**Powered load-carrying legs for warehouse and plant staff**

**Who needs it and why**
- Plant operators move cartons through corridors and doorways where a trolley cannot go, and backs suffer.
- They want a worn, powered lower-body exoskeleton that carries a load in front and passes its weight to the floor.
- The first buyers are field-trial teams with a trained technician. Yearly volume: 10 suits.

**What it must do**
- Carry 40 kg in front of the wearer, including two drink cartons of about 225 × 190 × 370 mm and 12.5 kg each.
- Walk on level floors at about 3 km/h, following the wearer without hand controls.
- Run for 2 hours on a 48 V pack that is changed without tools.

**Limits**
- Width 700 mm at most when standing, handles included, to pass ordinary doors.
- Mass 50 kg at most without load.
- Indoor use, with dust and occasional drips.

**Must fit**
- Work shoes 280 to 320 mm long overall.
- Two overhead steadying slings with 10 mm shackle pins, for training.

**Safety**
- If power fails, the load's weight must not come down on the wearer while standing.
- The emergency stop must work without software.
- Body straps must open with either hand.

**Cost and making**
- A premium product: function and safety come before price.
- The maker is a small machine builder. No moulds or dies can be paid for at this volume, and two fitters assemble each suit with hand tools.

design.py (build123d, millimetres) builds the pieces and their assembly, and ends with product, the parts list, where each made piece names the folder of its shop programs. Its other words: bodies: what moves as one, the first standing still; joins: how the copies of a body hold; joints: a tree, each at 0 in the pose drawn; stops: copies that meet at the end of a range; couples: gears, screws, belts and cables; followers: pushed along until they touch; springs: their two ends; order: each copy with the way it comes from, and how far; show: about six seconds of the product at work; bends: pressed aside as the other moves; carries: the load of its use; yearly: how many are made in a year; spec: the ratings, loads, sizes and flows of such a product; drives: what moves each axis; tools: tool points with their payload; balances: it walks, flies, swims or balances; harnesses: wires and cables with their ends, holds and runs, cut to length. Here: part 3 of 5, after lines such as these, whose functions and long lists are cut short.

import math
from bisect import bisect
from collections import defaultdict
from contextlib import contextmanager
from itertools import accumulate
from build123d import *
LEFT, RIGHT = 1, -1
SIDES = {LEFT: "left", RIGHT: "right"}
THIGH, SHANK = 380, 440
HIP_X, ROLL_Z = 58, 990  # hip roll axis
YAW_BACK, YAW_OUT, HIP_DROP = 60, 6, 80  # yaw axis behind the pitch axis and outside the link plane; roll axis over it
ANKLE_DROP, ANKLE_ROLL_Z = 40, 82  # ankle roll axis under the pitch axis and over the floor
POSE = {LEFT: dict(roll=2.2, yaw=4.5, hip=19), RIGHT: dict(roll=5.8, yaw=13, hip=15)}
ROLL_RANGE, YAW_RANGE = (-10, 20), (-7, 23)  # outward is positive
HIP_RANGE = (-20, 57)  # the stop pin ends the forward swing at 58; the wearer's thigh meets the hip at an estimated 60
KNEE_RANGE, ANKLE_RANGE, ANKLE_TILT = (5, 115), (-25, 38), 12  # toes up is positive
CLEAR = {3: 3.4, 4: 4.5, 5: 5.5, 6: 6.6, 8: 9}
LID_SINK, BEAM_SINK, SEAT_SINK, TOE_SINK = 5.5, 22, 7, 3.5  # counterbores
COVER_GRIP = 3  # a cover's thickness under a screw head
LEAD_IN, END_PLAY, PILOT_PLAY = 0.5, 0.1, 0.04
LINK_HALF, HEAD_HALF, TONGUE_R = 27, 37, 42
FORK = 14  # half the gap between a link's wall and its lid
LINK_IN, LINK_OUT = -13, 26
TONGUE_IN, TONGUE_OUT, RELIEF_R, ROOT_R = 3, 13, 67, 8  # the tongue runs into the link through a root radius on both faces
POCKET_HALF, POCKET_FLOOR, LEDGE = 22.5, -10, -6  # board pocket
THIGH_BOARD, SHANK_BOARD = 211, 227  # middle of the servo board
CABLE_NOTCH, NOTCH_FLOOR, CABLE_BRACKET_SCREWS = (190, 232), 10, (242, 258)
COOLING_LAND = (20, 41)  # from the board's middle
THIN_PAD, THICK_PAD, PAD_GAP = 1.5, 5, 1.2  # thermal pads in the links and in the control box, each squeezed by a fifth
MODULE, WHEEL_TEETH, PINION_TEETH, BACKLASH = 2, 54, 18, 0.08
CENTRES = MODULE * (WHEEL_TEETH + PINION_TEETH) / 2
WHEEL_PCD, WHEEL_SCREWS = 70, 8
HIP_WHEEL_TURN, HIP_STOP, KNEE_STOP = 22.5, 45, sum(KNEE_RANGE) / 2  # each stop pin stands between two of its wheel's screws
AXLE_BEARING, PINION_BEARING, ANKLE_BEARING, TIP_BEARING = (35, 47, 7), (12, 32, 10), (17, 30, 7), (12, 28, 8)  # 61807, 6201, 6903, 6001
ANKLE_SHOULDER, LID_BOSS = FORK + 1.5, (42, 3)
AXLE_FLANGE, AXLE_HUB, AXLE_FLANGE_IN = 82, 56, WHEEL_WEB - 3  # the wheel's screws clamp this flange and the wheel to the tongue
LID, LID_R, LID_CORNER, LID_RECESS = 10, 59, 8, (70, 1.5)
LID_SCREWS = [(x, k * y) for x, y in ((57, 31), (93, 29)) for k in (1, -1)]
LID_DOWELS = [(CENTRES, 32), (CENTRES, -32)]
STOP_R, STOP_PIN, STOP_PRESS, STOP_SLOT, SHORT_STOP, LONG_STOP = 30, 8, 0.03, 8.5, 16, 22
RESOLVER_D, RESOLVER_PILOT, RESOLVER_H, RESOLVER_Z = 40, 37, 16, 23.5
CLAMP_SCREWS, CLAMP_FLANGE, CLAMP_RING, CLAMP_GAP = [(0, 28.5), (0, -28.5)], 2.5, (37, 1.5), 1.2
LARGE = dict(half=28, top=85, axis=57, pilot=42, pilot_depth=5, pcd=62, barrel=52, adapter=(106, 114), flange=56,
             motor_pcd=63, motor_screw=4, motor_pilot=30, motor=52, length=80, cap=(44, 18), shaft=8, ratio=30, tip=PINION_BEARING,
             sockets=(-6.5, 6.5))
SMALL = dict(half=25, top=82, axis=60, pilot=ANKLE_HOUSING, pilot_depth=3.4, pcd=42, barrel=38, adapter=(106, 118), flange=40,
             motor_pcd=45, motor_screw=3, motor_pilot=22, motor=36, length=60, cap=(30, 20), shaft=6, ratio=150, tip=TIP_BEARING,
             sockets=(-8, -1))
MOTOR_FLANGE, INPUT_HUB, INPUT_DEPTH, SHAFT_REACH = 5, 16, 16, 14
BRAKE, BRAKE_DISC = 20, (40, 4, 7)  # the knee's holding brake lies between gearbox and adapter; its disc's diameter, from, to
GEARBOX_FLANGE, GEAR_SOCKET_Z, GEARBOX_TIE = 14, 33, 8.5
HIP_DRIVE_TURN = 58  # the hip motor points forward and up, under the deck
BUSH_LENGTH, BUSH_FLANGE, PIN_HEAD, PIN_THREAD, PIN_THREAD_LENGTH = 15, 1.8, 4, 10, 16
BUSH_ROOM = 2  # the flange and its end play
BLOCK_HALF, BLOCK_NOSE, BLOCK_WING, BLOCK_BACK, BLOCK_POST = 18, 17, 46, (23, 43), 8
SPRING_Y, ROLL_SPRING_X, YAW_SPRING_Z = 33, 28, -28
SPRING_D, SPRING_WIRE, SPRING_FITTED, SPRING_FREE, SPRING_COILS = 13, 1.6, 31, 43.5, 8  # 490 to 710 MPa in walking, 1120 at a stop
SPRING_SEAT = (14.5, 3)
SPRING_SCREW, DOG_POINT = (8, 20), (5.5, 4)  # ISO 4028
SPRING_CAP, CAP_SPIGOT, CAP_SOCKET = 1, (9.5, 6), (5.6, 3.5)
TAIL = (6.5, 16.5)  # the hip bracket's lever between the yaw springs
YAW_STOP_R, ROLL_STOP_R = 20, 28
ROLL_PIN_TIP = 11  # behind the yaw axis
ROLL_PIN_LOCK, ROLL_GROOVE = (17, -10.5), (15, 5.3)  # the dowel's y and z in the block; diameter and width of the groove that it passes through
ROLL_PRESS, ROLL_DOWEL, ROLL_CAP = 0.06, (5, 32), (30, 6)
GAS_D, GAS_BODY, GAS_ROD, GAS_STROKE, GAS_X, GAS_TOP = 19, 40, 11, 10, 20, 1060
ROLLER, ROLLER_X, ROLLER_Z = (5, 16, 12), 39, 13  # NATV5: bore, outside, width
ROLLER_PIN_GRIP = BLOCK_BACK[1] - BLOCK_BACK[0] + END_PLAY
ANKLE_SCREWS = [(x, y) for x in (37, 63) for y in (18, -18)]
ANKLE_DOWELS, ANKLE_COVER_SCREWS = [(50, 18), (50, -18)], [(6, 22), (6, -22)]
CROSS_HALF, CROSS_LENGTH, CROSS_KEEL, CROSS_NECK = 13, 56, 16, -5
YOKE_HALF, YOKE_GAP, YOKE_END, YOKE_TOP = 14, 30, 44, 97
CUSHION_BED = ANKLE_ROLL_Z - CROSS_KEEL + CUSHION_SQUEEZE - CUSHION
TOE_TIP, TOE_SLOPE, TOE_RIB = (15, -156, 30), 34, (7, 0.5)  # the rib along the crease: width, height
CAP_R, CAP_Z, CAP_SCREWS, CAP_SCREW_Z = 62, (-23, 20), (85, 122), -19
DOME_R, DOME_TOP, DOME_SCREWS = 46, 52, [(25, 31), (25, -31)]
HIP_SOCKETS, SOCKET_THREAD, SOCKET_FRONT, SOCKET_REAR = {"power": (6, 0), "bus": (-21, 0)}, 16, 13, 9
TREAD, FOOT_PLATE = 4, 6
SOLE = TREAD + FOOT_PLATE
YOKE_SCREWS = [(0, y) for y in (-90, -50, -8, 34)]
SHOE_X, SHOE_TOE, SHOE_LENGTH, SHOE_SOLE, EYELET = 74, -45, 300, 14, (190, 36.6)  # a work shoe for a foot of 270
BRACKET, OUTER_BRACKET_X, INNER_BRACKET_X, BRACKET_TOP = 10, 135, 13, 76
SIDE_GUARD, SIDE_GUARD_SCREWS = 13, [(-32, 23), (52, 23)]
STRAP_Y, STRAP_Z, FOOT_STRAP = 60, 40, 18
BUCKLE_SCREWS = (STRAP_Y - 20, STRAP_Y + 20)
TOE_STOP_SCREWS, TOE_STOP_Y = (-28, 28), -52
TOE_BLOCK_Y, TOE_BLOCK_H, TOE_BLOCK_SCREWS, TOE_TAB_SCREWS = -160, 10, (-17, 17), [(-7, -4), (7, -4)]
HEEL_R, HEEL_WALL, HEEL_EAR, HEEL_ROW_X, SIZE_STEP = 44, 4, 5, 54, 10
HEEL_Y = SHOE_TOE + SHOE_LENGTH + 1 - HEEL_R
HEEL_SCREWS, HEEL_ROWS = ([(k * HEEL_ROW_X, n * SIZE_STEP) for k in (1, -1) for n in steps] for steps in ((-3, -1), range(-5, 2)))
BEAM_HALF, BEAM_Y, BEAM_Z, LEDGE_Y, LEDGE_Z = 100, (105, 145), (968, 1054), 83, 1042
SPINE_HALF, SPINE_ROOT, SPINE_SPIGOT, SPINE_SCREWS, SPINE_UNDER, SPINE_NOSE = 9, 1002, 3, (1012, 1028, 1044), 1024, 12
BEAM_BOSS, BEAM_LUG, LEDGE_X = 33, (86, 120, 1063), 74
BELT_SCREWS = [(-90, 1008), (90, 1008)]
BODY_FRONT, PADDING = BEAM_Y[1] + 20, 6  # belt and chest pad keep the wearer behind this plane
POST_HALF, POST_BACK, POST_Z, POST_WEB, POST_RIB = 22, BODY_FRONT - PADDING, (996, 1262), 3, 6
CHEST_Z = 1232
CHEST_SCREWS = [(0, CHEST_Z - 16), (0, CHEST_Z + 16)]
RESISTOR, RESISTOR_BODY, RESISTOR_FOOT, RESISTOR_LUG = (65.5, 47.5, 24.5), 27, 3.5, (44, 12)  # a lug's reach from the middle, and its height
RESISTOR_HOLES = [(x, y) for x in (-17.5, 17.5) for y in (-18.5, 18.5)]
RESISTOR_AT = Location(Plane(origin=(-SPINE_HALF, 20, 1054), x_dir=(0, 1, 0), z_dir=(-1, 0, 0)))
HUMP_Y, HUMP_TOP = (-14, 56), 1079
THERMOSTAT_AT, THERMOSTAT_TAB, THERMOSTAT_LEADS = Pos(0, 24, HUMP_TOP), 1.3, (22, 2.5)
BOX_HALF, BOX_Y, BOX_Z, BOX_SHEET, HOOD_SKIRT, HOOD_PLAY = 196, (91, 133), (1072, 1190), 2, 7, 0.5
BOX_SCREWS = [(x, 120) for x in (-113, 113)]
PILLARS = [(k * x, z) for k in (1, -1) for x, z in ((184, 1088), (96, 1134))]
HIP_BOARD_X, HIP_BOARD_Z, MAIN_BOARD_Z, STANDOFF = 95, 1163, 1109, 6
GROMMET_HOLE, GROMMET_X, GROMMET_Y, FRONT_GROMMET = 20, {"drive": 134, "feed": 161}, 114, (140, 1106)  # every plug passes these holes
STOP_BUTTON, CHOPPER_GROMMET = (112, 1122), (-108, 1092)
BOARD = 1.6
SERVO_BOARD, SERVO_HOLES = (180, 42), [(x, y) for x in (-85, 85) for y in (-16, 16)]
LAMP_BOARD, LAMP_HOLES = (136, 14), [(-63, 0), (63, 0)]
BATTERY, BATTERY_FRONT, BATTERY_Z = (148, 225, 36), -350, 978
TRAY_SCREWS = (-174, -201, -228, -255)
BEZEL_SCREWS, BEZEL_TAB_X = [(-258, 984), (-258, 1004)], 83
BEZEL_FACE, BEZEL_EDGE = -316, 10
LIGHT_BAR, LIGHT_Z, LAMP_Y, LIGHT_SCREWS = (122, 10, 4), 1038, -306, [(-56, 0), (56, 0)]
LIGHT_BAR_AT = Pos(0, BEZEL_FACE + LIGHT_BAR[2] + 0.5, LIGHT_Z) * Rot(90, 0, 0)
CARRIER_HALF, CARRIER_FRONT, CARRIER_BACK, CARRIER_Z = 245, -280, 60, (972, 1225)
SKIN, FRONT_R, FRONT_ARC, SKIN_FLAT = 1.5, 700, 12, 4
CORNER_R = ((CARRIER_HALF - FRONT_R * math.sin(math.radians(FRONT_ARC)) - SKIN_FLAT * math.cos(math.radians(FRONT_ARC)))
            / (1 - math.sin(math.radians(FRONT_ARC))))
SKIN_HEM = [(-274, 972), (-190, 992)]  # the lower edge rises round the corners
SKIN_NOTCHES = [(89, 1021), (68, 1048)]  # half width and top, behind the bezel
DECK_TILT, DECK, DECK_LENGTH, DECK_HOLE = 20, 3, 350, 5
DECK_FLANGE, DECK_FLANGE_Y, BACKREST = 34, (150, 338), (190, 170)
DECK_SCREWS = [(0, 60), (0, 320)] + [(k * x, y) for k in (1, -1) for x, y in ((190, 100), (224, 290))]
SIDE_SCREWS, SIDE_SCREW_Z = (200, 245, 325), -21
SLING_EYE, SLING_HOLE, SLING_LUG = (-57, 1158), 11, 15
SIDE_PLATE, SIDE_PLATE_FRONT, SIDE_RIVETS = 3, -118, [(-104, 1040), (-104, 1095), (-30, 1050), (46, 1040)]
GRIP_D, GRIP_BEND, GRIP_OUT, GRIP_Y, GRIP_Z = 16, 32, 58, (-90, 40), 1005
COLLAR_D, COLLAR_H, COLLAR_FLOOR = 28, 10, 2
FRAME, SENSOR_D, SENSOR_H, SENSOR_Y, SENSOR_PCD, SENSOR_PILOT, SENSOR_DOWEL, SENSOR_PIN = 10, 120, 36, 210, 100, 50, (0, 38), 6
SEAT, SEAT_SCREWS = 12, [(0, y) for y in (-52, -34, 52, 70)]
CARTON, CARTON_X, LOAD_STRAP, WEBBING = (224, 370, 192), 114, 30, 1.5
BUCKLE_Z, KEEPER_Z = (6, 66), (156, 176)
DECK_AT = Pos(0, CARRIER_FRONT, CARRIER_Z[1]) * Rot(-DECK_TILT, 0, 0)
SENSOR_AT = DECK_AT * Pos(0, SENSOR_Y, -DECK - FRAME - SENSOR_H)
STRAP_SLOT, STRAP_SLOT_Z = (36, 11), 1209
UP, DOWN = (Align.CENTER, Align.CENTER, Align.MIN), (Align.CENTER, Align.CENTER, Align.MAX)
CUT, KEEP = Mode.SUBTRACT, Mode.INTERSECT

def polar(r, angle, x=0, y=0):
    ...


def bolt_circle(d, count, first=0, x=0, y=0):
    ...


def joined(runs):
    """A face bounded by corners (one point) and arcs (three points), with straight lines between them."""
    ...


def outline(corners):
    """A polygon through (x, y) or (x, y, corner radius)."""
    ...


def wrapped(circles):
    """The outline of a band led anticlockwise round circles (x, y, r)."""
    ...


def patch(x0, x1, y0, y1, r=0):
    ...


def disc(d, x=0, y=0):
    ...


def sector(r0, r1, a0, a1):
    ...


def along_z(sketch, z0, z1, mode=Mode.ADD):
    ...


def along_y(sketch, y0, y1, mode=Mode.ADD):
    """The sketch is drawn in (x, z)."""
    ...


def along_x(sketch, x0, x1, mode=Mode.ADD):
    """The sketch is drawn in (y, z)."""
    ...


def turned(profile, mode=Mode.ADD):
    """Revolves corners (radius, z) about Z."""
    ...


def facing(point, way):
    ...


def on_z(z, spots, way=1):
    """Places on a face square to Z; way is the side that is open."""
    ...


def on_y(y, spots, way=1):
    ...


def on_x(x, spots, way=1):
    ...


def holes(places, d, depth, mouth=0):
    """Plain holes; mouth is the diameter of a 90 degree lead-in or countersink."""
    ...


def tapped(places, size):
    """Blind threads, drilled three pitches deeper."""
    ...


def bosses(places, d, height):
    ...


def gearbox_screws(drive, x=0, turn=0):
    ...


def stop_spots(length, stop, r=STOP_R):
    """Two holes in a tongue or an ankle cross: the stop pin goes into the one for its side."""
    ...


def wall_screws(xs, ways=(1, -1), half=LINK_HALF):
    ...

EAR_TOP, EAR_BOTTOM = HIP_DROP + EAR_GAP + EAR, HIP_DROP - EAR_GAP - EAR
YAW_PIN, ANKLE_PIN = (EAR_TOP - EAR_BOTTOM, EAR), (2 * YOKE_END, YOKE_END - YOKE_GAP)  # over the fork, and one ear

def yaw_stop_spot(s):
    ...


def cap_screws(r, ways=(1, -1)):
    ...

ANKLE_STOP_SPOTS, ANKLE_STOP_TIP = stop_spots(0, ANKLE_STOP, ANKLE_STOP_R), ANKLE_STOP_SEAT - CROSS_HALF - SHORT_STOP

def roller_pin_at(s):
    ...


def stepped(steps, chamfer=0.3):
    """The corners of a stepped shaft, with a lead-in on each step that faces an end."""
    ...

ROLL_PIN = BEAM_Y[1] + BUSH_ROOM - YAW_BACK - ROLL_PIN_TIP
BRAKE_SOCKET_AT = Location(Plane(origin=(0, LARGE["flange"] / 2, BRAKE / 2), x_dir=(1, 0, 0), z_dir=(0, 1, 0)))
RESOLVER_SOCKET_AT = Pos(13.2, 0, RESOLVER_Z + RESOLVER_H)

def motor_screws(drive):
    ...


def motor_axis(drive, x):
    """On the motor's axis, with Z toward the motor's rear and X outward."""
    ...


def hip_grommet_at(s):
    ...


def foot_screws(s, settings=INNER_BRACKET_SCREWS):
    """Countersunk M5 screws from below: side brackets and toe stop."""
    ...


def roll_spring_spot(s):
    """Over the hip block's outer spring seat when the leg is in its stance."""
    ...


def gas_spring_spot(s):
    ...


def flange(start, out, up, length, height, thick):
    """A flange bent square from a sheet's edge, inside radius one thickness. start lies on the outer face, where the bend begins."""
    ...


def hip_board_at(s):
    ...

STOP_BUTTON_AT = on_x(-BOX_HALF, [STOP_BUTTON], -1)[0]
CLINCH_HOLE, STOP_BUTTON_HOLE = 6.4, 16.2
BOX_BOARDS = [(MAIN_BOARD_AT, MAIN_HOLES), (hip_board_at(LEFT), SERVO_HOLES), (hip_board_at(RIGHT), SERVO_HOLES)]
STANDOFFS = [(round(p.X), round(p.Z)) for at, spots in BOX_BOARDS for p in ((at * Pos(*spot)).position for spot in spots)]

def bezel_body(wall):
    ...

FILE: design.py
def make_bezel():
    """The waist module's face. It stands 2 clear of the carrier's skin, so that nothing bridges the force sensor."""
    length, height = (size + 0.4 for size in LIGHT_BAR[:2])
    half = BATTERY[0] / 2 + 5
    with BuildPart() as bezel:
        add(bezel_body(0))
        add(bezel_body(3), mode=CUT)
        along_z(disc(2 * FRONT_R + 4, 0, CARRIER_FRONT + FRONT_R), 900, 1100, CUT)
        along_y(patch(-half, half, 900, BATTERY_Z + BATTERY[2] + 8, 10), BEZEL_FACE - 1, CARRIER_FRONT, CUT)
        posts = [(x, LIGHT_Z) for x, _ in LAMP_HOLES]
        bosses(on_y(BEZEL_FACE + 2, posts), 8, LAMP_Y - BEZEL_FACE - 2)
        bosses(on_y(BEZEL_FACE + 2, [(x, LIGHT_Z) for x, _ in LIGHT_SCREWS]), 10, LAMP_Y - BEZEL_FACE - 2.5)
        along_y(patch(-length / 2, length / 2, LIGHT_Z - height / 2, LIGHT_Z + height / 2, LIGHT_BAR[1] / 2), BEZEL_FACE, LIGHT_BAR_AT.position.Y, CUT)
        holes(on_y(LAMP_Y, posts) + [LIGHT_BAR_AT * p for p in on_z(0, LIGHT_SCREWS)], 4, 5)
        for s in SIDES:
            along_x(patch(BEZEL_FACE + 2, -250, BATTERY_Z - 1, BATTERY_Z + 33), *sorted((s * BEZEL_TAB_X, s * (BEZEL_TAB_X + 3))))
            holes(on_x(s * (BEZEL_TAB_X + 3), BEZEL_SCREWS, s), CLEAR[4], 3)
    return bezel.part


def make_light_bar():
    with BuildPart() as bar:
        with BuildSketch():
            SlotOverall(*LIGHT_BAR[:2])
            with Locations(*LIGHT_SCREWS):
                Circle(CLEAR[3] / 2, mode=CUT)
        extrude(amount=LIGHT_BAR[2])
    return bar.part


def make_board(size, spots):
    with BuildPart() as board:
        with BuildSketch():
            RectangleRounded(*size, 3)
            with Locations(*spots):
                Circle(1.6, mode=CUT)
        extrude(amount=BOARD)
    return board.part


def make_thermal_pad(thick):
    with BuildPart() as pad:
        Box(18, 36, thick, align=UP)
    return pad.part


def body_band(z, width):
    """A padded band round the wearer. A quick-release buckle ahead of each flank lets either hand open it."""
    half, depth, r, low, high = 150, 210, 95, z - width / 2, z + width / 2
    along_z(patch(-half, half, POST_BACK, POST_BACK + depth, r), low, high)
    along_z(patch(PADDING - half, half - PADDING, BODY_FRONT, POST_BACK + depth - PADDING, r - PADDING), low, high, CUT)
    for s in SIDES:
        corner, middle = Pos(s * (half - r), POST_BACK + r), s * 62 - 90
        along_z(corner * sector(r - 4, r + 8, middle - 18, middle + 18), low - 4, high + 4)
        along_z(corner * sector(r + 7, r + 11, middle - 8, middle + 8), z - 12, z + 12)  # release button


def make_waist_belt():
    """Its plate lies over the foot of the chest post"""
    back, z = BEAM_Y[1], BELT_SCREWS[0][1]
    with BuildPart() as belt:
        along_y(patch(-104, 104, BEAM_Z[0] + 2, BEAM_Z[1], 12), back, BODY_FRONT)
        body_band(z, 50)
        along_y(patch(-POST_HALF - 1, POST_HALF + 1, POST_Z[0] - 1, POST_Z[1], 10), back, POST_BACK + 0.5, CUT)
        holes(on_y(back, [(s * HIP_X, ROLL_Z) for s in SIDES], -1), 35, 10)
        holes(on_y(back + 40, BELT_SCREWS), 13, 36)
        holes(on_y(back + 4, BELT_SCREWS), CLEAR[6], 4)
    return belt.part


def make_chest_strap():
    with BuildPart() as strap:
        along_y(patch(-55, 55, CHEST_Z - 34, CHEST_Z + 34, 12), POST_BACK, BODY_FRONT)
        body_band(CHEST_Z, 38)
        holes(on_y(POST_BACK, CHEST_SCREWS, -1), 4, PADDING)
    return strap.part


def make_stop_button():
    """A mushroom head for a 16 mm hole; z = 0 is the panel's face."""
    with BuildPart() as button:
        turned([(0, -28), (7.5, -28), (7.5, -10), (8, -10), (8, 0), (11, 0), (11, 6), (6, 6), (6, 11), (14.5, 11), (14.5, 20, 5), (0, 21)])
    return button.part


# ---------------------------------------------------------------- carrier

def skin_plan():
    """The skin seen from above: a wide arc in front, two tight corners, straight sides."""
    centre = (0, CARRIER_FRONT + FRONT_R)
    corner = polar(SKIN_FLAT, FRONT_ARC, *polar(FRONT_R - CORNER_R, FRONT_ARC - 90, *centre))

    def face(inset):
        bend = [polar(CORNER_R - inset, a, *corner) for a in (FRONT_ARC - 90, -40, 0)]
        left = [bend, [(CARRIER_HALF - inset, CARRIER_BACK)]]
        right = [[(-x, y) for x, y in run[::-1]] for run in left[::-1]]
        return [*right, [polar(FRONT_R - inset, a - 90, *centre) for a in (-FRONT_ARC, 0, FRONT_ARC)], *left]
    return joined(face(0) + [run[::-1] for run in face(SKIN)[::-1]])


def skin_top(y):
    """The skin's upper edge lies just under the deck's face."""
    return CARRIER_Z[1] - 1 - (y - CARRIER_FRONT) * math.tan(math.radians(DECK_TILT))


def side_spots(ys):
    return [tuple((DECK_AT * Pos(0, y, SIDE_SCREW_Z)).position)[1:] for y in ys]


SIDE_HOLES = [(CLEAR[5], side_spots(SIDE_SCREWS)), (4.1, SIDE_RIVETS), (CLEAR[6], [(y, GRIP_Z) for y in GRIP_Y])]
SKIN_WINDOWS = ([(-half, half, CARRIER_Z[0] - 5, top) for half, top in SKIN_NOTCHES]
                + [(s * CARTON_X - STRAP_SLOT[0] / 2, s * CARTON_X + STRAP_SLOT[0] / 2, STRAP_SLOT_Z - STRAP_SLOT[1] / 2,
                    STRAP_SLOT_Z + STRAP_SLOT[1] / 2) for s in SIDES])


def make_carrier_skin():
    with BuildPart() as skin:
        along_z(skin_plan(), *CARRIER_Z)
        along_x(outline([(-300, skin_top(-300)), (100, skin_top(100)), (100, 1300), (-300, 1300)]), -300, 300, CUT)
        along_x(outline([(SKIN_HEM[0][0], 900), *SKIN_HEM, (100, SKIN_HEM[1][1]), (100, 900)]), -300, 300, CUT)
        for x0, x1, z0, z1 in SKIN_WINDOWS:
            a0, a1 = (math.degrees(math.asin(x / FRONT_R)) - 90 for x in (x0, x1))
            along_z(Pos(0, CARRIER_FRONT + FRONT_R) * sector(FRONT_R - 5, FRONT_R + 5, a0, a1), z0, z1, CUT)
        for s in SIDES:
            for d, spots in SIDE_HOLES:
                holes(on_x(s * CARRIER_HALF, spots, s), d, SKIN)
    return skin.part


def make_side_plate():
    (y, z), r = SLING_EYE, SLING_LUG
    lug = [(y + r, skin_top(y + r), 8), (y + r, z + r, r), (y - r, z + r, r), (y - r, skin_top(y - r), 4)]
    corners = [(SIDE_PLATE_FRONT, SKIN_HEM[1][1], 4), (CARRIER_BACK, SKIN_HEM[1][1], 4), (CARRIER_BACK, skin_top(CARRIER_BACK), 4), *lug,
               (SIDE_PLATE_FRONT, skin_top(SIDE_PLATE_FRONT), 4)]
    with BuildPart() as plate:
        along_z(outline(corners), 0, SIDE_PLATE)
        for d, spots in [*SIDE_HOLES, (SLING_HOLE, [SLING_EYE])]:
            holes(on_z(SIDE_PLATE, spots), d, SIDE_PLATE)
    return plate.part


DECK_HALF = CARRIER_HALF - SKIN - 2 * DECK  # where the side flanges' bends begin
DECK_END = DECK_LENGTH - DECK
BACKREST_WINDOWS = [(-70, 70, 25, 140), (95, 165, 75, 140), (-165, -95, 75, 140)]


def deck_outline():
    first, last = DECK_FLANGE_Y
    half = [(72, 4, 580), (DECK_HALF + 3.5, 45, 112), (DECK_HALF + 3.5, first - 6, 2), (DECK_HALF - 3, first - 6, 2), (DECK_HALF - 3, first, 2),
            (DECK_HALF, first, 0),
            (DECK_HALF, last, 0), (BACKREST[0], last, 3), (BACKREST[0], DECK_END, 0)]
    return outline(half + [(-x, y, r) for x, y, r in half[::-1]])


DECK_WINDOWS = [(k * x0, k * x1, y0, y1) for k in (1, -1) for x0, x1, y0, y1 in ((134, 215, 145, 265), (24, 92, 30, 125), (24, 92, 284, 330))]
DECK_WINDOWS += [(-SENSOR_D / 2, SENSOR_D / 2, SENSOR_Y - SENSOR_D / 2, SENSOR_Y + SENSOR_D / 2)]  # over the frame's hub


def make_deck():
    """The cartons stand on it and lean on its rear flange"""
    first, last = DECK_FLANGE_Y
    with BuildPart() as deck:
        along_z(deck_outline(), -DECK, 0)
        flange((0, DECK_END, -DECK), (0, 1, 0), (0, 0, 1), 2 * BACKREST[0], BACKREST[1], DECK)
        for s in SIDES:
            flange((s * DECK_HALF, (first + last) / 2, 0), (s, 0, 0), (0, 0, -1), last - first, DECK_FLANGE, DECK)
            holes(on_x(s * (CARRIER_HALF - SKIN), [(y, SIDE_SCREW_Z) for y in SIDE_SCREWS], s), CLINCH_HOLE, DECK)
        for window in BACKREST_WINDOWS:
            along_y(patch(*window, 12), DECK_LENGTH, DECK_LENGTH + DECK, CUT)
        for window in DECK_WINDOWS:
            along_z(patch(*window, 12), -DECK, 0, CUT)
        holes(on_z(0, DECK_SCREWS), DECK_HOLE, DECK, COUNTERSUNK[4][0])
    return deck.part


def make_carrier_frame():
    """Six arms that spread the deck's load from the force sensor"""
    with BuildPart() as frame:
        with BuildSketch() as arms:
            add(disc(SENSOR_D + 10, 0, SENSOR_Y))
            for x, y in DECK_SCREWS:
                add(wrapped([(0, SENSOR_Y, 36 if x and y > SENSOR_Y else 20), (x, y, 10)]))  # in its slings the suit hangs on the rear two
            fillet([v for v in arms.vertices() if abs(math.hypot(v.X, v.Y - SENSOR_Y) - SENSOR_D / 2 - 5) < 0.01 and abs(v.Y - SENSOR_Y) > 0.1], 6)
        extrude(amount=FRAME)
        holes(on_z(FRAME, [(0, SENSOR_Y)]), SENSOR_PILOT + 0.2, FRAME)
        holes(on_z(FRAME, bolt_circle(SENSOR_PCD, 6, 0, 0, SENSOR_Y)), CLEAR[8], FRAME, COUNTERSUNK[8][0])
        holes(on_z(FRAME, [(0, SENSOR_Y + SENSOR_DOWEL[1])]), SENSOR_PIN, FRAME)
        holes(on_z(FRAME, DECK_SCREWS), 4, FRAME)
    return frame.part


def make_grip():
    """X points away from the carrier's side."""
    span = GRIP_Y[1] - GRIP_Y[0]
    with BuildPart() as grip:
        with BuildLine() as path:
            FilletPolyline((0, -span / 2), (GRIP_OUT, -span / 2), (GRIP_OUT, span / 2), (0, span / 2), radius=GRIP_BEND)
        sweep(Plane.YZ * disc(GRIP_D, -span / 2), path.line)
        tapped(on_x(0, [(-span / 2, 0), (span / 2, 0)], -1), 6)
    return grip.part


def collar_profile():
    r, bore = COLLAR_D / 2, GRIP_D / 2 + 0.3
    return [(r - 0.3, 0), (r, 0.3), (r, COLLAR_H - 3), (r - 3, COLLAR_H), (bore + LEAD_IN, COLLAR_H), (bore, COLLAR_H - LEAD_IN), (bore, COLLAR_FLOOR)]


def make_grip_collar():
    """Spreads a grip's foot on the side plate."""
    with BuildPart() as collar:
        turned([(0, 0), *collar_profile(), (0, COLLAR_FLOOR)])
        holes(on_z(COLLAR_FLOOR, [(0, 0)]), CLEAR[6], COLLAR_FLOOR)
    return collar.part


def make_carton():
    """A case of drinks, with its end flap and hand hole."""
    width, length, height = CARTON
    with BuildPart() as carton:
        along_x(outline([(2, 0), (length, 0, 4), (length, height), (2, height)]), -width / 2, width / 2)
        along_y(outline([(-width / 2 + 3, height), (-width / 2 + 3, 100, 8), (20, 100, 3), (24, 105, 3), (width / 2 - 6, 105, 6),
                         (width / 2 - 6, height)]), 0, 2)
        along_y(patch(-33, 33, 142, 168, 12), 0, 25, CUT)
    return carton.part


def make_load_strap():
    """Round carton, deck and frame, through the slot in the skin; drawn in the deck's frame."""
    front, under, w = DECK_LENGTH - CARTON[1], -DECK - FRAME, WEBBING
    loop = lambda m: outline([(front - m, -m - 0.3, m + 0.2), (45, under - m, 20 + m), (DECK_LENGTH + DECK + m, under - m, 3 + m),
                              (DECK_LENGTH + DECK + m, CARTON[2] + m, m), (front - m, CARTON[2] + m, m)])
    with BuildPart() as strap:
        along_x(loop(w), -LOAD_STRAP / 2, LOAD_STRAP / 2)
        along_x(loop(0), -LOAD_STRAP / 2, LOAD_STRAP / 2, CUT)
        along_y(patch(-LOAD_STRAP / 2, LOAD_STRAP / 2, BUCKLE_Z[1] + 1, KEEPER_Z[1] + 10), front - 2 * w, front - w)  # the loose end, under its keeper
        along_z(patch(-LOAD_STRAP / 2 - 4, LOAD_STRAP / 2 + 4, front - 3 * w, front, w), *KEEPER_Z)
    return strap.part


def make_load_buckle():
    """A side-release buckle, closed; Y points into the strap, which is threaded behind its face."""
    low, high = BUCKLE_Z
    with BuildPart() as buckle:
        along_y(patch(-19, 19, low, high, 4), -10, 0)
        chamfer(buckle.edges().group_by(Axis.Y)[0], 2)
        for z in (low + 5, high - 9):
            along_y(patch(-14, 14, z, z + 4, 1), -10, 0, CUT)
            along_y(patch(-19, 19, z, z + 4), 0, 2 * WEBBING)
        along_z(patch(-LOAD_STRAP / 2 - 0.2, LOAD_STRAP / 2 + 0.2, 0, WEBBING), low, high, CUT)
        holes(on_y(0, [(k * 26, low + 24) for k in (1, -1)]), 22, 10)
    return buckle.part

# ---------------------------------------------------------------- standard parts

# Size: head diameter, head height, key
CAP = {3: (5.5, 3, 2.5), 4: (7, 4, 3), 5: (8.5, 5, 4), 6: (10, 6, 5), 8: (13, 8, 6)}
BUTTON = {3: (5.7, 1.65, 2), 4: (7.6, 2.2, 2.5), 5: (9.5, 2.75, 3), 6: (10.5, 3.3, 4)}
COUNTERSUNK = {4: (8.96, 0, 2.5), 5: (11.2, 0, 3), 6: (13.44, 0, 4), 8: (17.92, 0, 5)}
SCREWS = {"Cap": ("ISO4762", CAP), "Button": ("ISO7380", BUTTON), "Countersunk": ("ISO10642", COUNTERSUNK)}


def hexagon(flats):
    return outline(bolt_circle(flats / math.cos(math.radians(30)), 6))


def make_screw(kind, size, length):
    d, height, key = SCREWS[kind][1][size]
    r, tip = size / 2, min(0.12 * size, 0.6)
    head = {"Cap": [(r, 0), (d / 2, 0), (d / 2, 0.9 * height), (0.45 * d, height)],
            "Button": [(r, 0), (d / 2, 0), (d / 2, 0.15 * height), (0.45 * d, 0.4 * height), (0.22 * d, height)],
            "Countersunk": [(r, r - d / 2), (d / 2, 0)]}[kind]
    with BuildPart() as screw:
        turned([(0, -length), (r - tip, -length), (r, tip - length), *head, (0, height)])
        along_z(hexagon(key), height - 0.55 * (height or 0.8 * size), height, CUT)
    return screw.part


def make_set_screw(size, length, dog):
    """z = 0 is its top; dog is the diameter and length of a dog point."""
    r = size / 2
    point = [(dog[0] / 2, -length), (dog[0] / 2, dog[1] - length), (r, dog[1] - length)]
    with BuildPart() as screw:
        turned([(0, -length), *point, (r, 0), (0, 0)])
        along_z(hexagon(r), -0.4 * size, 0, CUT)
    return screw.part


def make_nut(size, flats, height, collar=0):
    with BuildPart() as nut:
        along_z(hexagon(flats), 0, height)
        if collar:
            along_z(disc(0.9 * flats), height, height + collar)
        holes(on_z(0, [(0, 0)], -1), size, height + collar)
    return nut.part


def make_dowel(d, length):
    with BuildPart() as dowel:
        turned([(0, 0), *stepped([(d, 0, length)], d / 10), (0, length)])
    return dowel.part


def make_insert(size, length):
    with BuildPart() as insert:
        Cylinder(size / 2 + 0.5, length, align=DOWN)
        Cylinder(size / 2, length, align=DOWN, mode=CUT)
    return insert.part


def make_clinch_nut():
    with BuildPart() as nut:
        turned([(2.5, -0.9), (3.2, -0.9), (3.2, 0), (4.35, 0), (4.35, 2), (2.5, 2)])
    return nut.part


def make_rivet():
    grip = SKIN + SIDE_PLATE
    with BuildPart() as rivet:
        turned([(0, 2.4), (2.6, 2.2, 2), (3.5, 0), (2, 0), (2, -grip), (3.5, -grip), (2.6, -grip - 2.2, 2), (0, -grip - 2.4)])
    return rivet.part


def make_o_ring(bore, cord):
    with BuildPart() as ring:
        Torus((bore + cord) / 2, cord / 2)
    return ring.part


def make_panel_socket():
    """IEC 61076-2 M12 socket with an M16 panel thread; z = 0 is the panel's face."""
    with BuildPart() as shell:
        turned([(0, -SOCKET_REAR), (SOCKET_THREAD / 2, -SOCKET_REAR), (SOCKET_THREAD / 2, 0), (7.5, 0), (7.5, SOCKET_FRONT, 0.5), (0, SOCKET_FRONT)])
        along_z(hexagon(19), 0, 3)
        holes(on_z(SOCKET_FRONT, [(0, 0)]), 12, 9)
        along_z(disc(8.1), 0, SOCKET_FRONT)  # contact carrier
    return shell.part


def make_grommet():
    r, rim = GROMMET_HOLE / 2, GROMMET_HOLE / 2 + 2
    with BuildPart() as grommet:
        turned([(3.5, -BOX_SHEET - 2, 1), (rim, -BOX_SHEET - 2, 1), (rim, -BOX_SHEET), (r, -BOX_SHEET), (r, 0), (rim, 0), (rim, 3, 1), (3.5, 3, 1)])
    return grommet.part


def make_tie_mount():
    """The cable runs along X; the tie passes under the bridge."""
    with BuildPart() as mount:
        along_z(patch(-6, 6, -6, 6, 1.5), 0, 1)
        along_z(patch(-4, 4, -2.5, 2.5), 1, 3.5)
        along_y(patch(-1.8, 1.8, 1, 2.4), -3, 3, CUT)
    return mount.part


# ---------------------------------------------------------------- the pose

def leg_frames(s, knee):
    pose = POSE[s]
    block = Pos(s * HIP_X, YAW_BACK, ROLL_Z) * Rot(0, -s * pose["roll"], 0)
    hip = block * Rot(0, 0, s * pose["yaw"]) * Location(Plane(origin=(-s * YAW_OUT, -YAW_BACK, -HIP_DROP), x_dir=(0, 0, 1), z_dir=(s, 0, 0)))
    thigh = hip * Rot(0, 0, -s * pose["hip"]) * Pos(-THIGH, 0, 0)
    shank = thigh * Rot(0, 0, s * knee) * Pos(-SHANK, 0, 0)
    across = Plane(shank).z_dir
    ankle = Location(Plane(origin=shank.position, x_dir=Vector(0, 0, 1) - across * across.Z, z_dir=across))
    foot = Location(Plane(origin=(ankle * Pos(-ANKLE_DROP, 0, 0)).position - Vector(0, 0, ANKLE_ROLL_Z), x_dir=(s * across.X, s * across.Y, 0),
                          z_dir=(0, 0, 1)))
    return dict(block=block, hip=hip, thigh=thigh, shank=shank, ankle=ankle, foot=foot)


def standing_knee(s):
    """The knee angle that sets the sole on the floor."""
    low, high = POSE[s]["hip"] + 2, 60
    for _ in range(30):
        knee = (low + high) / 2
        low, high = (knee, high) if leg_frames(s, knee)["foot"].position.Z < 0 else (low, knee)
    return knee


KNEE = {s: standing_knee(s) for s in SIDES}
LEGS = {s: leg_frames(s, KNEE[s]) for s in SIDES}


def point(at, x=0, y=0, z=0):
    return [round(v, 3) for v in (at * Pos(x, y, z)).position]


def way(at, x=0, y=0, z=1):
    return [round(v, 6) for v in ((at * Pos(x, y, z)).position - at.position).normalized()]


# ---------------------------------------------------------------- every copy, in the order of assembly

PLACES, BODIES, ORDER = defaultdict(list), defaultdict(list), [[]]
JOINS, JOINTS, STOPS, COUPLES, SPRINGS, BENDS, DRIVES, FOLLOWERS = [], [], [], [], [], [], [], []
KEPT = {}  # copies that the wiring refers to
HERE, FLIP = Location(), Rot(180, 0, 0)
OUT, IN = (0, 0, 1), (0, 0, -1)


def place(piece, at, owner):
    PLACES[piece].append(at)
    BODIES[owner].append(name := f"{piece}-{len(PLACES[piece])}")
    return name


def step(names, at=HERE, side=OUT, travel=40, path=None):
    """side and path are given in the frame at."""
    moves = {"path": [[round(v * math.hypot(*move), 3) for v in way(at, *move)] for move in path]} if path else {"from": way(at, *side), "travel": travel}
    ORDER[-1].append({"put": names, **(moves if ORDER[-1] else {})})


def put(piece, at, owner, side=OUT, travel=40, join=None, path=None):
    name = place(piece, at, owner)
    step([name], at, side, travel, path)
    if join:
        JOINS.append([name, *join])
    return name


def put_all(piece, frame, places, owner, travel=20, join=None):
    """Small parts, each along its own axis; those that come the same way share a step."""
    alike = defaultdict(list)
    for at in (frame * p for p in places):
        alike[tuple(way(at))].append(place(piece, at, owner))
    for side, names in alike.items():
        step(names, HERE, side, travel)
        JOINS.extend([name, *join] for name in names if join)
    return [name for names in alike.values() for name in names]


def screws(kind, size, length, frame, places, owner):
    put_all(f"{kind} screw M{size}x{length}", frame, places, owner, length + 8)


@contextmanager
def group(name, at=HERE, side=OUT, travel=60, path=None):
    """Built aside, then put in as one."""
    ORDER.append([])
    yield
    steps = ORDER.pop()
    ORDER[-1].append({"group": name, "steps": steps})
    step(["@" + name], at, side, travel, path)


def bearing(kind, at, housing, shaft, journal, side=IN, travel=14):
    rings = [place(f"{kind} outer ring", at, housing), place(f"{kind} inner ring", at, shaft)]
    step(rings, at, side, travel)
    JOINS.append([rings[1], journal, "press"])


def hinge(name, on, moves, at, axis, travel=None, now=0, **more):
    JOINTS.append({"name": name, "type": "hinge", "on": on, "moves": moves, "at": point(at), "axis": way(at, *axis),
                   **({"range": [round(v - now, 2) for v in travel]} if travel else {}), **more})


def tie_mount(key, frame, origin, normal, along, on, owner):
    at = frame * Location(Plane(origin=origin, x_dir=along, z_dir=normal))
    KEPT[key] = (put("Tie mount", at, owner, travel=5, join=(on, "glue")), at)


def fit_waist():
    front, back = BEAM_Y
    beam = put("Waist beam", HERE, "waist")
    axes = [(s * HIP_X, ROLL_Z) for s in SIDES]
    put_all("Roll bush", HERE, on_y(front, axes, -1) + on_y(back, axes), "waist", join=(beam, "press"))
    spine = put("Spine", HERE, "waist", (0, -1, 0))
    screws("Cap", 8, 30, HERE, on_y(back - BEAM_SINK, [(0, z) for z in SPINE_SCREWS]), "waist")
    put("Chopper resistor", RESISTOR_AT, "waist")
    screws("Button", 4, 10, RESISTOR_AT, on_z(RESISTOR_FOOT, RESISTOR_HOLES), "waist")
    put("Thermostat", THERMOSTAT_AT, "waist")
    screws("Cap", 3, 6, THERMOSTAT_AT, on_z(THERMOSTAT_TAB, [(0, 0)]), "waist")
    for name, y, z in (("spine rear", 40, 1046), ("spine front", -40, 1042)):
        tie_mount((LEFT, name), HERE, (SPINE_HALF, y, z), (1, 0, 0), (0, 1, 0), spine, "waist")
    tie_mount((RIGHT, "spine front"), HERE, (-SPINE_HALF, -48, 1046), (-1, 0, 0), (0, 1, 1), spine, "waist")
    tie_mount((RIGHT, "spine rear"), HERE, (0, 2, HUMP_TOP), OUT, (0, 1, 0), spine, "waist")
    for name, y in (("spine nose", -235), ("spine middle", -139)):
        tie_mount(name, HERE, (-SPINE_HALF, y, SPINE_UNDER + 6.5), (-1, 0, 0), (0, 1, 0), spine, "waist")
    seat = put("Sensor seat", SENSOR_AT, "waist")
    screws("Cap", 6, 16, SENSOR_AT, on_z(-SEAT_SINK, SEAT_SCREWS), "waist")
    put("Dowel 6x14", SENSOR_AT * Pos(*SENSOR_DOWEL, -8), "waist", join=(seat, "press"))
    sensor = put("Force sensor", SENSOR_AT, "waist")
    screws("Cap", 8, 25, SENSOR_AT, on_z(-SEAT, bolt_circle(SENSOR_PCD, 6), -1), "waist")
    put("Dowel 6x14", SENSOR_AT * Pos(*SENSOR_DOWEL, SENSOR_H - 7), "waist", join=(sensor, "press"))
    with group("battery tray", side=IN):
        tray = put("Battery tray", HERE, "waist")
        put_all("Insert M4", HERE, on_z(SPINE_UNDER, [(0, y) for y in TRAY_SCREWS]) + [p for s in SIDES for p in on_x(s * BEZEL_TAB_X, BEZEL_SCREWS, s)],
                "waist", join=(tray, "press"))  # inserts are melted in, here and in the bezel
    screws("Cap", 4, 20, HERE, on_z(SPINE_UNDER + SPINE_NOSE, [(0, y) for y in TRAY_SCREWS]), "waist")
    for s in SIDES:
        at, name = Pos(*gas_spring_spot(s), GAS_TOP), f"{SIDES[s]} gas spring"
        KEPT[s, "gas spring"] = [place("Gas spring", at, "waist"), place("Gas spring rod", at, name)]
        step(KEPT[s, "gas spring"], side=IN)
        screws("Countersunk", 6, 20, HERE, on_z(BOX_Z[0], [gas_spring_spot(s)]), "waist")
        JOINTS.append({"name": name, "type": "slide", "on": "waist", "moves": name, "at": point(at), "axis": way(at), "range": [0, GAS_STROKE]})


def grommet(key, at, panel, owner):
    KEPT[key] = (put("Grommet", at, owner, travel=8, join=(panel, "snap")), at)


def thermal_pad(piece, board_at, gap, on, owner):
    put(piece, board_at * Pos(sum(COOLING_LAND) / 2, 0, -gap), owner, join=(on, "glue"))


def fit_control_box():
    front, floor = BOX_Y[0], BOX_Z[0]
    with group("control box"):
        box = put("Control box", HERE, "waist")
        for at in on_y(front, STANDOFFS):
            put("Standoff M3x6", at, "waist", IN, 12, (box, "press"))  # clinched, like the nuts
        put_all("Clinch nut M5", HERE, on_z(floor + BOX_SHEET, BOX_SCREWS), "waist", join=(box, "press"))
        put("Stop button", STOP_BUTTON_AT, "waist")
        put("Stop button nut", STOP_BUTTON_AT * Pos(0, 0, -BOX_SHEET) * FLIP, "waist", travel=30)
        KEPT["pillars"] = put_all("Pillar", HERE, on_y(front + BOX_SHEET, PILLARS), "waist", 45)
        screws("Button", 4, 8, HERE, on_y(front, PILLARS, -1), "waist")
        for s in SIDES:
            thermal_pad("Thick thermal pad", hip_board_at(s), STANDOFF - BOX_SHEET, box, "waist")
        for (at, spots), key in zip(BOX_BOARDS, ("main", (LEFT, "hip board"), (RIGHT, "hip board"))):
            KEPT[key] = put("Main board" if key == "main" else "Servo board", at, "waist")
            screws("Cap", 3, 6, at, on_z(BOARD, spots), "waist")
        for s in SIDES:
            tie_mount((s, "box roof"), HERE, (s * 84, 122, BOX_Z[1] - BOX_SHEET), IN, (1, 0, 0), box, "waist")
        for key, x, z in (((LEFT, "box front"), 70, 1096), ((RIGHT, "box front"), -70, 1104), ("box chopper", -70, 1085)):
            tie_mount(key, HERE, (x, front, z), (0, -1, 0), (x, 0, 28), box, "waist")
    screws("Cap", 5, 16, HERE, on_z(BEAM_LUG[2], BOX_SCREWS, -1), "waist")


def fit_grommets():
    """Each is closed round its cable, once the plugs have passed, and pushed into its hole."""
    grommet("chopper", on_y(BOX_Y[0], [CHOPPER_GROMMET], -1)[0], "Control box-1", "waist")
    for s in SIDES:
        grommet((s, "front"), facing((s * FRONT_GROMMET[0], BOX_Y[0], FRONT_GROMMET[1]), (0, -1, 0)), "Control box-1", "waist")
        for name, x in GROMMET_X.items():
            grommet((s, name), facing((s * x, GROMMET_Y, BOX_Z[0]), IN), "Control box-1", "waist")
        grommet((s, "hip cover"), LEGS[s]["hip"] * hip_grommet_at(s), f"{SIDES[s].title()} hip cover-1", f"{SIDES[s]} hip bracket")


# Both knees have the same gearbox, so their motors turn opposite ways as they bend, and each takes the brake of its own hand
BRAKES = {LEFT: "Knee brake", RIGHT: "Right knee brake"}


def fit_drive(s, joint, drive, at, owner, output, turn):
    """Gearbox, the knee's brake, adapter, motor and, at hip and knee, the pinion go on and come off as one; at lies on the output axis. Gives the output shaft."""
    size, name, braked = "Large" if drive is LARGE else "Small", f"{SIDES[s]} {joint}", joint == "knee"
    rotor, face = f"{name} rotor", at * motor_axis(drive, drive["adapter"][0])
    near, far = (at * motor_axis(drive, x + BRAKE * braked) for x in drive["adapter"])
    with group(f"{name} drive", at):
        gears = [place(f"{size} gearbox", at, owner), place(f"{size} gearbox output", turn, output), place(f"{size} gearbox input", face, rotor)]
        step(gears)
        shafts = [gears[2]]
        if braked:
            brake_at = face * Rot(0, 0, 90 - 90 * s)  # its socket faces aft
            brake = [place(BRAKES[s], brake_at, owner), place(f"{BRAKES[s]} hub", face, rotor)]
            step(brake, face)
            shafts.append(brake[1])
            KEPT[s, "brake"] = (brake[0], brake_at * BRAKE_SOCKET_AT)
        adapter = put(f"{size} motor adapter", near, owner)
        motor = [place(f"{size} motor", far, owner), place(f"{size} motor rotor", far, rotor)]
        step(motor, far)
        shafts.append(motor[1])
        JOINS.extend([shaft, hub, "press"] for hub, shaft in zip(shafts, shafts[1:]))
        screws("Cap", *((4, 20 + BRAKE * braked) if drive is LARGE else (3, 25)), far, on_z(MOTOR_FLANGE, motor_screws(drive)), owner)
        if drive is LARGE:
            KEPT[s, joint, "pinion"] = put("Pinion", turn, output, IN)
        else:
            bearing("Ankle bearing", at * Pos(0, 0, ANKLE_SHOULDER), owner, output, gears[1], travel=50)
    KEPT[s, joint] = dict(gearbox=gears[0], adapter=adapter, motor=motor[0], at=at, rear=far * Pos(0, 0, drive["length"] + drive["cap"][1]))
    hinge(rotor, owner, rotor, far, OUT)
    ratio = drive["ratio"] * (s if joint == "knee" else -s)
    COUPLES.append({"follows": rotor, "drive": output if drive is LARGE else name, "ratio": ratio, "between": [gears[2], gears[1]], "unit": True})
    DRIVES.append({"joint": name, "by": motor, **RATINGS[joint]})
    return gears[1]


# Hip and knee: 0.8 and 2.4 N m at 5300 rpm, through 90:1 at 80%. Ankle: 0.25 and 0.8 N m at 6000 rpm, through 150:1 at 80%.
# The controller limits the peaks of hip and ankle, and the power of each leg to its rail's.
# The ankle only trims the stance. Asked for more, it gives way with the sole flat, and the load still reaches the floor through its pin.
# The knee's brake holds 1.3 N m x 90 = 117 N m, 146 with the gears' friction: over the 73 of standing loaded on one leg, under the gearbox's 180.
RATINGS = {"hip": dict(rated=57, peak=150, speed=200), "knee": dict(rated=57, peak=170, speed=350, brake=True), "ankle": dict(rated=30, peak=70, speed=240)}


def fit_servo_board(s, joint, at, link, owner):
    thermal_pad("Thermal pad", at, PAD_GAP, link, owner)
    KEPT[s, f"{joint} board"] = put("Servo board", at, owner)
    screws("Cap", 3, 6, at, on_z(BOARD, SERVO_HOLES), owner)


def fit_geared_joint(s, joint, head, housing, owner, link_piece, link_at, child, angle, travel):
    """The lower link is set in from inside and the drive from outside; the lid slides over their bearings. Gives the lower link."""
    hip, name = joint == "hip", f"{SIDES[s]} {joint}"
    sense, length, stop = (-s, THIGH, HIP_STOP) if hip else (s, SHANK, KNEE_STOP)
    wheel_turn, drive_turn = (HIP_WHEEL_TURN, s * HIP_DRIVE_TURN) if hip else (0, 0)
    ratio, pinion_body = WHEEL_TEETH / PINION_TEETH, f"{name} pinion"
    mesh = head * Pos(CENTRES, 0, 0) * Rot(0, 0, (180 / PINION_TEETH - ratio * (sense * angle + wheel_turn)) % (360 / PINION_TEETH) + 180)
    hinge(name, owner, child, head, (0, 0, sense), travel, angle)
    hinge(pinion_body, owner, pinion_body, mesh, (0, 0, sense))
    centre = link_at * Pos(length, 0, 0)
    with group(child, link_at, IN):
        link = put(link_piece, link_at, child)
        with group(f"{name} axle", centre, IN, 50):
            axle = put("Axle", centre * Rot(0, 0, wheel_turn), child)
            wheel = put("Wheel", centre * Rot(0, 0, wheel_turn), child, travel=60)
        screws("Cap", 6, 16, centre, on_z(AXLE_FLANGE_IN, bolt_circle(WHEEL_PCD, WHEEL_SCREWS, wheel_turn), -1), child)
        put("Short stop pin", link_at * Pos(*stop_spots(length, stop)[sense > 0], TONGUE_IN), child, join=(link, "press"))  # down to the wheel's face
        bearing("Axle bearing", head * Pos(0, 0, FORK), owner, child, axle, OUT, 30)
        bearing("Axle bearing", head * Pos(0, 0, -FORK - AXLE_BEARING[2]), owner, child, axle)
    shaft = fit_drive(s, joint, LARGE, head * Pos(CENTRES, 0, 0) * Rot(0, 0, drive_turn), owner, pinion_body, mesh)
    screws("Cap", 5, 25, head, on_z(LINK_OUT + GEARBOX_FLANGE, gearbox_screws(LARGE, CENTRES, drive_turn)), owner)
    COUPLES.insert(-1, {"follows": pinion_body, "drive": name, "ratio": -ratio, "between": [KEPT[s, joint, "pinion"], wheel]})
    bearing("Pinion bearing", head * Pos(CENTRES, 0, -FORK - PINION_BEARING[2]), owner, pinion_body, shaft)
    put_all("Dowel 4x16", head, on_z(8 - FORK, LID_DOWELS, -1), owner, join=(housing, "press"))
    put("Gear lid", head, owner, IN)
    screws("Cap", 5, 16, head, on_z(LID_SINK - FORK - LID, LID_SCREWS, -1), owner)
    stator_at = head * Rot(0, 0, s * (90 if hip else -45))
    resolver = [place("Resolver stator", stator_at, owner), place("Resolver rotor", head * Pos(0, 0, RESOLVER_Z), child)]
    step(resolver, head)
    JOINS.append([resolver[1], axle, "press"])
    KEPT[s, joint]["resolver"] = (resolver[0], stator_at * RESOLVER_SOCKET_AT)
    put("O-ring", head * Pos(0, 0, RESOLVER_Z + RESOLVER_H + CLAMP_GAP / 2), owner)
    put("Resolver clamp", head, owner)
    screws("Cap", 3, 10, head, on_z(LINK_OUT + CLAMP_FLANGE, CLAMP_SCREWS), owner)
    put(f"{SIDES[sense].title()} tooth guard", head, owner, IN, 30)
    ORDER[-1][-1]["turn"] = {"at": point(head), "axis": way(head, z=sense), "angle": -36}  # its end is turned in under the lid's flank
    screws("Button", 3, 6, head, cap_screws(CAP_R - 0.5, [-sense]), owner)
    put(f"{SIDES[s].title()} {'hip guard' if hip else 'knee cap'}", head, owner, (*polar(1, sense * 97), 0), 12)
    screws("Button", 3, 6, head, cap_screws(CAP_R - 0.5, [sense]), owner)
    return link


def fit_pivot(piece, at, grip, owner):
    put(piece, at, owner, travel=grip + PIN_THREAD_LENGTH + 2)
    put("Washer M10", at * Pos(0, 0, -grip) * FLIP, owner, travel=18)
    put("Lock nut M10", at * Pos(0, 0, -grip - 2) * FLIP, owner, travel=16)


def fit_spring(line, holder, seat, lever, frame, path):
    """line: the adjusting screw's axis, Z away from the lever. The screw is run in until the spring has its fitted length."""
    axis, normal = Plane(line).z_dir, Plane(seat).z_dir
    reach = (seat.position - line.position).dot(normal) / axis.dot(normal) + SPRING_D / 2 * math.tan(math.radians(axis.get_angle(normal)))
    at = line * Pos(0, 0, reach)
    with group(f"spring {len(SPRINGS) + 1}", frame, path=path):
        spring = put("Centring spring", at, holder)
        put("Spring cap", at * Pos(0, 0, SPRING_FITTED), holder, travel=10)
    put("Spring screw", at * Pos(0, 0, SPRING_FITTED + SPRING_CAP - CAP_SOCKET[1] + SPRING_SCREW[1]), holder, travel=28)
    SPRINGS.append({"copy": spring, "from": [lever, point(at)], "to": [holder, point(at, z=SPRING_FITTED)]})


def stops(between):
    STOPS.extend({"joint": JOINTS[-1]["name"], "at": end, "between": between} for end in JOINTS[-1]["range"])


def lifted(s):
    """No latch frees a passive axis: its whole range only needs the foot off the floor and the other leg set out"""
    return {f"{SIDES[s]} hip": 15, f"{SIDES[s]} knee": 30, f"{SIDES[-s]} hip roll": 12}


def fit_hip_yaw(s):
    side = SIDES[s]
    at, hip, owner, child = LEGS[s]["block"], LEGS[s]["hip"], f"{side} hip block", f"{side} hip bracket"
    block = put(f"{side.title()} hip block", at, owner)
    put_all("Pivot bush", at, on_z(BLOCK_HALF, [(0, 0)]) + on_z(-BLOCK_HALF, [(0, 0)], -1), owner, join=(block, "press"))
    KEPT[s, "roll stop"] = put("Long stop pin", at * facing((s * ROLL_STOP_R, BLOCK_BACK[1] + 6 - LONG_STOP, 0), (0, 1, 0)), owner, join=(block, "press"))
    pin_at = at * Location(Plane(origin=(0, ROLL_PIN_TIP + ROLL_PIN, 0), x_dir=(1, 0, 0), z_dir=(0, 1, 0)))
    put("Roll pin", pin_at, owner, join=(block, "press"))
    put("Dowel 5x32", at * on_x(-ROLL_DOWEL[1] / 2, [ROLL_PIN_LOCK])[0], owner, join=(block, "press"))
    roller_at = at * on_y(SPRING_Y, [(-s * ROLLER_X, ROLLER_Z)])[0]
    roller = [place("Track roller outer ring", roller_at, f"{side} track roller"), place("Track roller inner ring", roller_at, owner)]
    step(roller, at, travel=20)
    head = at * roller_pin_at(s)[0]
    axle = put("Roller pin", head, owner, travel=25)
    clip_at = at * Location(Plane(origin=(-s * ROLLER_X, BLOCK_BACK[1] - ROLLER_PIN_GRIP, ROLLER_Z), x_dir=IN, z_dir=(0, -1, 0)))
    put("E-clip 3.2", clip_at, owner, (-1, 0, 0), 12, (axle, "snap"))
    hinge(f"{side} track roller", owner, f"{side} track roller", roller_at, OUT)
    FOLLOWERS.append({"joint": f"{side} gas spring", "between": [KEPT[s, "gas spring"][1], roller[0]], "toward": -1})
    bracket = put(f"{side.title()} hip bracket", hip, child, (0, s, 0), 70)
    fit_pivot("Yaw pin", hip * on_x(EAR_TOP, [(-s * YAW_BACK, YAW_OUT)])[0], YAW_PIN[0], child)
    pin = put("Long stop pin", hip * on_x(EAR_TOP - LONG_STOP, [yaw_stop_spot(s)])[0], child, join=(bracket, "press"))
    for k, z in ((1, TAIL[1] - SPRING_SEAT[1]), (-1, TAIL[0] + SPRING_SEAT[1])):
        fit_spring(at * facing((0, SPRING_Y, YAW_SPRING_Z), (k * s, 0, 0)), owner, hip * facing((0, 0, z), (0, 0, k)), child, at, [(0, 0, -25)])
    hinge(f"{side} hip yaw", owner, child, at, (0, 0, s), YAW_RANGE, POSE[s]["yaw"], after=lifted(s))
    stops([pin, block])
    return bracket


def fit_hip_roll(s):
    at, owner = LEGS[s]["block"], f"{SIDES[s]} hip block"
    end = facing((s * HIP_X, BEAM_Y[1] + BUSH_ROOM, ROLL_Z), (0, 1, 0))
    put("Roll cap", end, owner)
    screws("Countersunk", 8, 20, end, on_z(ROLL_CAP[1], [(0, 0)]), owner)
    fit_spring(Pos(*roll_spring_spot(s), ROLL_Z), "waist", at * Pos(0, 0, BLOCK_HALF - SPRING_SEAT[1]), owner, HERE,
               [(9 * s, -10, 0.5), (0, -12, 0), (0, 0, 60)])
    hinge(f"{SIDES[s]} hip roll", "waist", owner, at, (0, -s, 0), ROLL_RANGE, POSE[s]["roll"], after=lifted(s))
    stops([KEPT[s, "roll stop"], "Waist beam-1"])


def fit_ankle(s, link):
    side = SIDES[s]
    shank, at, owner, child = LEGS[s]["shank"], LEGS[s]["ankle"], f"{side} shank", f"{side} ankle cross"
    hinge(f"{side} ankle", owner, child, at, (0, 0, -s), ANKLE_RANGE, Plane(shank).x_dir.get_angle(Plane(at).x_dir))
    shaft = fit_drive(s, "ankle", SMALL, shank, owner, child, at)
    screws("Cap", 5, 16, shank, on_z(FORK + LID_SINK, gearbox_screws(SMALL), -1), owner)
    with group(child, at, IN):
        cross = put("Ankle cross", at, child)
        put_all("Pivot bush", at, [p for k in (1, -1) for p in on_y(k * CROSS_LENGTH / 2, [(-ANKLE_DROP, 0)], k)], child, join=(cross, "press"))
        put("Short stop pin", at * Pos(*ANKLE_STOP_SPOTS[s == LEFT], ANKLE_STOP_TIP), child, IN, join=(cross, "press"))  # to the floor of the forward hole
    bearing("Tip bearing", shank * Pos(0, 0, -FORK - TIP_BEARING[2]), owner, child, shaft)
    put_all("Dowel 4x16", shank, on_z(8 - FORK, ANKLE_DOWELS, -1), owner, join=(link, "press"))
    put("Ankle lid", shank, owner, IN)
    screws("Cap", 5, 16, shank, on_z(LID_SINK - FORK - LID, ANKLE_SCREWS, -1), owner)
    return cross


def shoe_at(s):
    return LEGS[s]["foot"] * Pos(s * SHOE_X, SHOE_TOE, SOLE) * Rot(0, 0, 90)


def fit_foot(s, cross):
    side, at = SIDES[s], LEGS[s]["foot"]
    owner, outward = f"{side} foot", Rot(0, 0, 90 - 90 * s)
    with group(owner, at, IN):
        put(f"{side.title()} foot plate", at, owner)
        yoke = put("Ankle yoke", at, owner)
        screws("Countersunk", 6, 16, at, on_z(TREAD, YOKE_SCREWS, -1), owner)
        put("Outer bracket", at * Pos(s * OUTER_BRACKET_X, 0, 0), owner)
        put(f"{side.title()} side guard", at, owner, (s, 0, 0))
        screws("Button", 4, 10, at, on_x(s * (OUTER_BRACKET_X + BRACKET / 2 + COVER_GRIP), SIDE_GUARD_SCREWS, s), owner)
        inner = put("Inner bracket", at * Pos(s * INNER_BRACKET_X, 0, 0), owner)
        put("Toe stop", at * Pos(s * SHOE_X, TOE_STOP_Y, SOLE), owner)
        screws("Countersunk", 5, 16, at, on_z(TREAD, foot_screws(s, [INNER_BRACKET_X]), -1), owner)
        put("Tread", at if s == LEFT else at * Pos(0, 0, TREAD) * Rot(0, 180, 0), owner, (0, 0, -s), join=(f"{side.title()} foot plate-1", "glue"))
        toe, heel = at * Pos(s * TOE_TIP[0], TOE_BLOCK_Y, SOLE), at * Pos(s * SHOE_X, HEEL_Y, SOLE)
        put("Toe block", toe, owner)
        screws("Cap", 4, 12, toe, on_z(TOE_BLOCK_H - TOE_SINK, [(x, 0) for x in TOE_BLOCK_SCREWS]), owner)
        put("Heel stop", heel, owner)
        screws("Button", 4, 10, heel, on_z(HEEL_EAR, HEEL_SCREWS), owner)
        cushion = put("Ankle cushion", at * Pos(0, 0, CUSHION_BED), owner, join=(yoke, "glue"))
        tie_mount((s, "foot"), at, (s * (INNER_BRACKET_X - BRACKET / 2), 80, 36), (-s, 0, 0), (0, -1, 4), inner, owner)
        shoe = put("Shoe", shoe_at(s), owner, travel=120, join=(f"{side.title()} foot plate-1", "rests"))
        KEPT[s, "insole"] = put("Sensor insole", shoe_at(s), owner, travel=100, join=(shoe, "rests"))
        buckle_at = at * Pos(s * OUTER_BRACKET_X, STRAP_Y, BRACKET_TOP) * outward
        buckle = put("Ratchet buckle", buckle_at, owner)
        screws("Button", 4, 10, at, on_z(BRACKET_TOP + 3, [(s * OUTER_BRACKET_X, y) for y in BUCKLE_SCREWS]), owner)
        strap_at = at * Pos(0, STRAP_Y, 0) * outward
        put("Foot strap", strap_at, owner, (-1, 0, 0), join=(buckle, "clamp"))  # the pawl catches in the strap's teeth
        screws("Button", 5, 12, strap_at, on_x(INNER_BRACKET_X - BRACKET / 2 - 2.5, [(0, STRAP_Z)], -1), owner)
    fit_pivot("Ankle pin", at * facing((0, -YOKE_END, ANKLE_ROLL_Z), (0, -1, 0)), ANKLE_PIN[0], owner)
    tilt = math.degrees(math.asin(way(LEGS[s]["ankle"])[2]))
    hinge(f"{side} ankle roll", f"{side} ankle cross", owner, at * Pos(0, 0, ANKLE_ROLL_Z), (0, s, 0), (-ANKLE_TILT, ANKLE_TILT), tilt,
          holds_by=[cushion, cross], after=lifted(s))
    stops([cross, yoke])
    BENDS.append([cushion, cross])


def cable_bracket_at(s):
    return LEGS[s]["thigh"] * Pos(0, s * (LINK_HALF + 1) + 1, 0) * Rot(90, 0, 0)


def fit_leg(s):
    side, leg = SIDES[s], LEGS[s]
    hip, thigh, shank = f"{side} hip bracket", f"{side} thigh", f"{side} shank"
    bracket = fit_hip_yaw(s)
    upper = fit_geared_joint(s, "hip", leg["hip"], bracket, hip, "Thigh link", leg["thigh"], thigh, POSE[s]["hip"], HIP_RANGE)
    tie_mount((s, "hip gearbox"), KEPT[s, "hip"]["at"], (14, 0, LARGE["top"]), OUT, (1, 0, 0), KEPT[s, "hip"]["gearbox"], hip)
    tie_mount((s, "hip flange"), KEPT[s, "hip"]["at"], (sum(LARGE["adapter"]) / 2, s * 15, LARGE["top"]), OUT, (1, 0, 0), KEPT[s, "hip"]["adapter"], hip)
    fit_servo_board(s, "knee", leg["thigh"] * Pos(THIGH_BOARD, 0, LEDGE), upper, thigh)
    KEPT[s, "cable bracket"] = put("Cable bracket", cable_bracket_at(s), thigh, (0, 0, -s))
    screws("Button", 3, 6, leg["thigh"], wall_screws(CABLE_BRACKET_SCREWS, [s], LINK_HALF + BOX_SHEET), thigh)
    lower = fit_geared_joint(s, "knee", leg["thigh"], upper, thigh, "Shank link", leg["shank"], shank, KNEE[s], KNEE_RANGE)
    for k, name in ((s, "knee front"), (-s, "knee rear")):
        tie_mount((s, name), leg["thigh"], (CENTRES + GEARBOX_TIE, k * LARGE["half"], 52), (0, k, 0), (1, 0, -0.2), KEPT[s, "knee"]["gearbox"], thigh)
    put("Knee dome", leg["thigh"], thigh)
    screws("Cap", 3, 10, leg["thigh"], on_z(LINK_OUT + 4, DOME_SCREWS), thigh)
    fit_servo_board(s, "ankle", leg["shank"] * Pos(SHANK_BOARD, 0, LEDGE), lower, shank)
    tie_mount((s, "shank top"), leg["shank"], (329, 0, LINK_OUT), OUT, (1, 0, 0), lower, shank)
    for name, x in (("shank upper wall", 256), ("shank lower wall", 102)):
        tie_mount((s, name), leg["shank"], (x, s * POCKET_HALF, 19.5), (0, -s, 0), (1, 0, 0), lower, shank)
    tie_mount((s, "shank rear"), leg["shank"], (76, -s * 19, LINK_OUT), OUT, (0, s, 0), lower, shank)
    fit_foot(s, fit_ankle(s, lower))
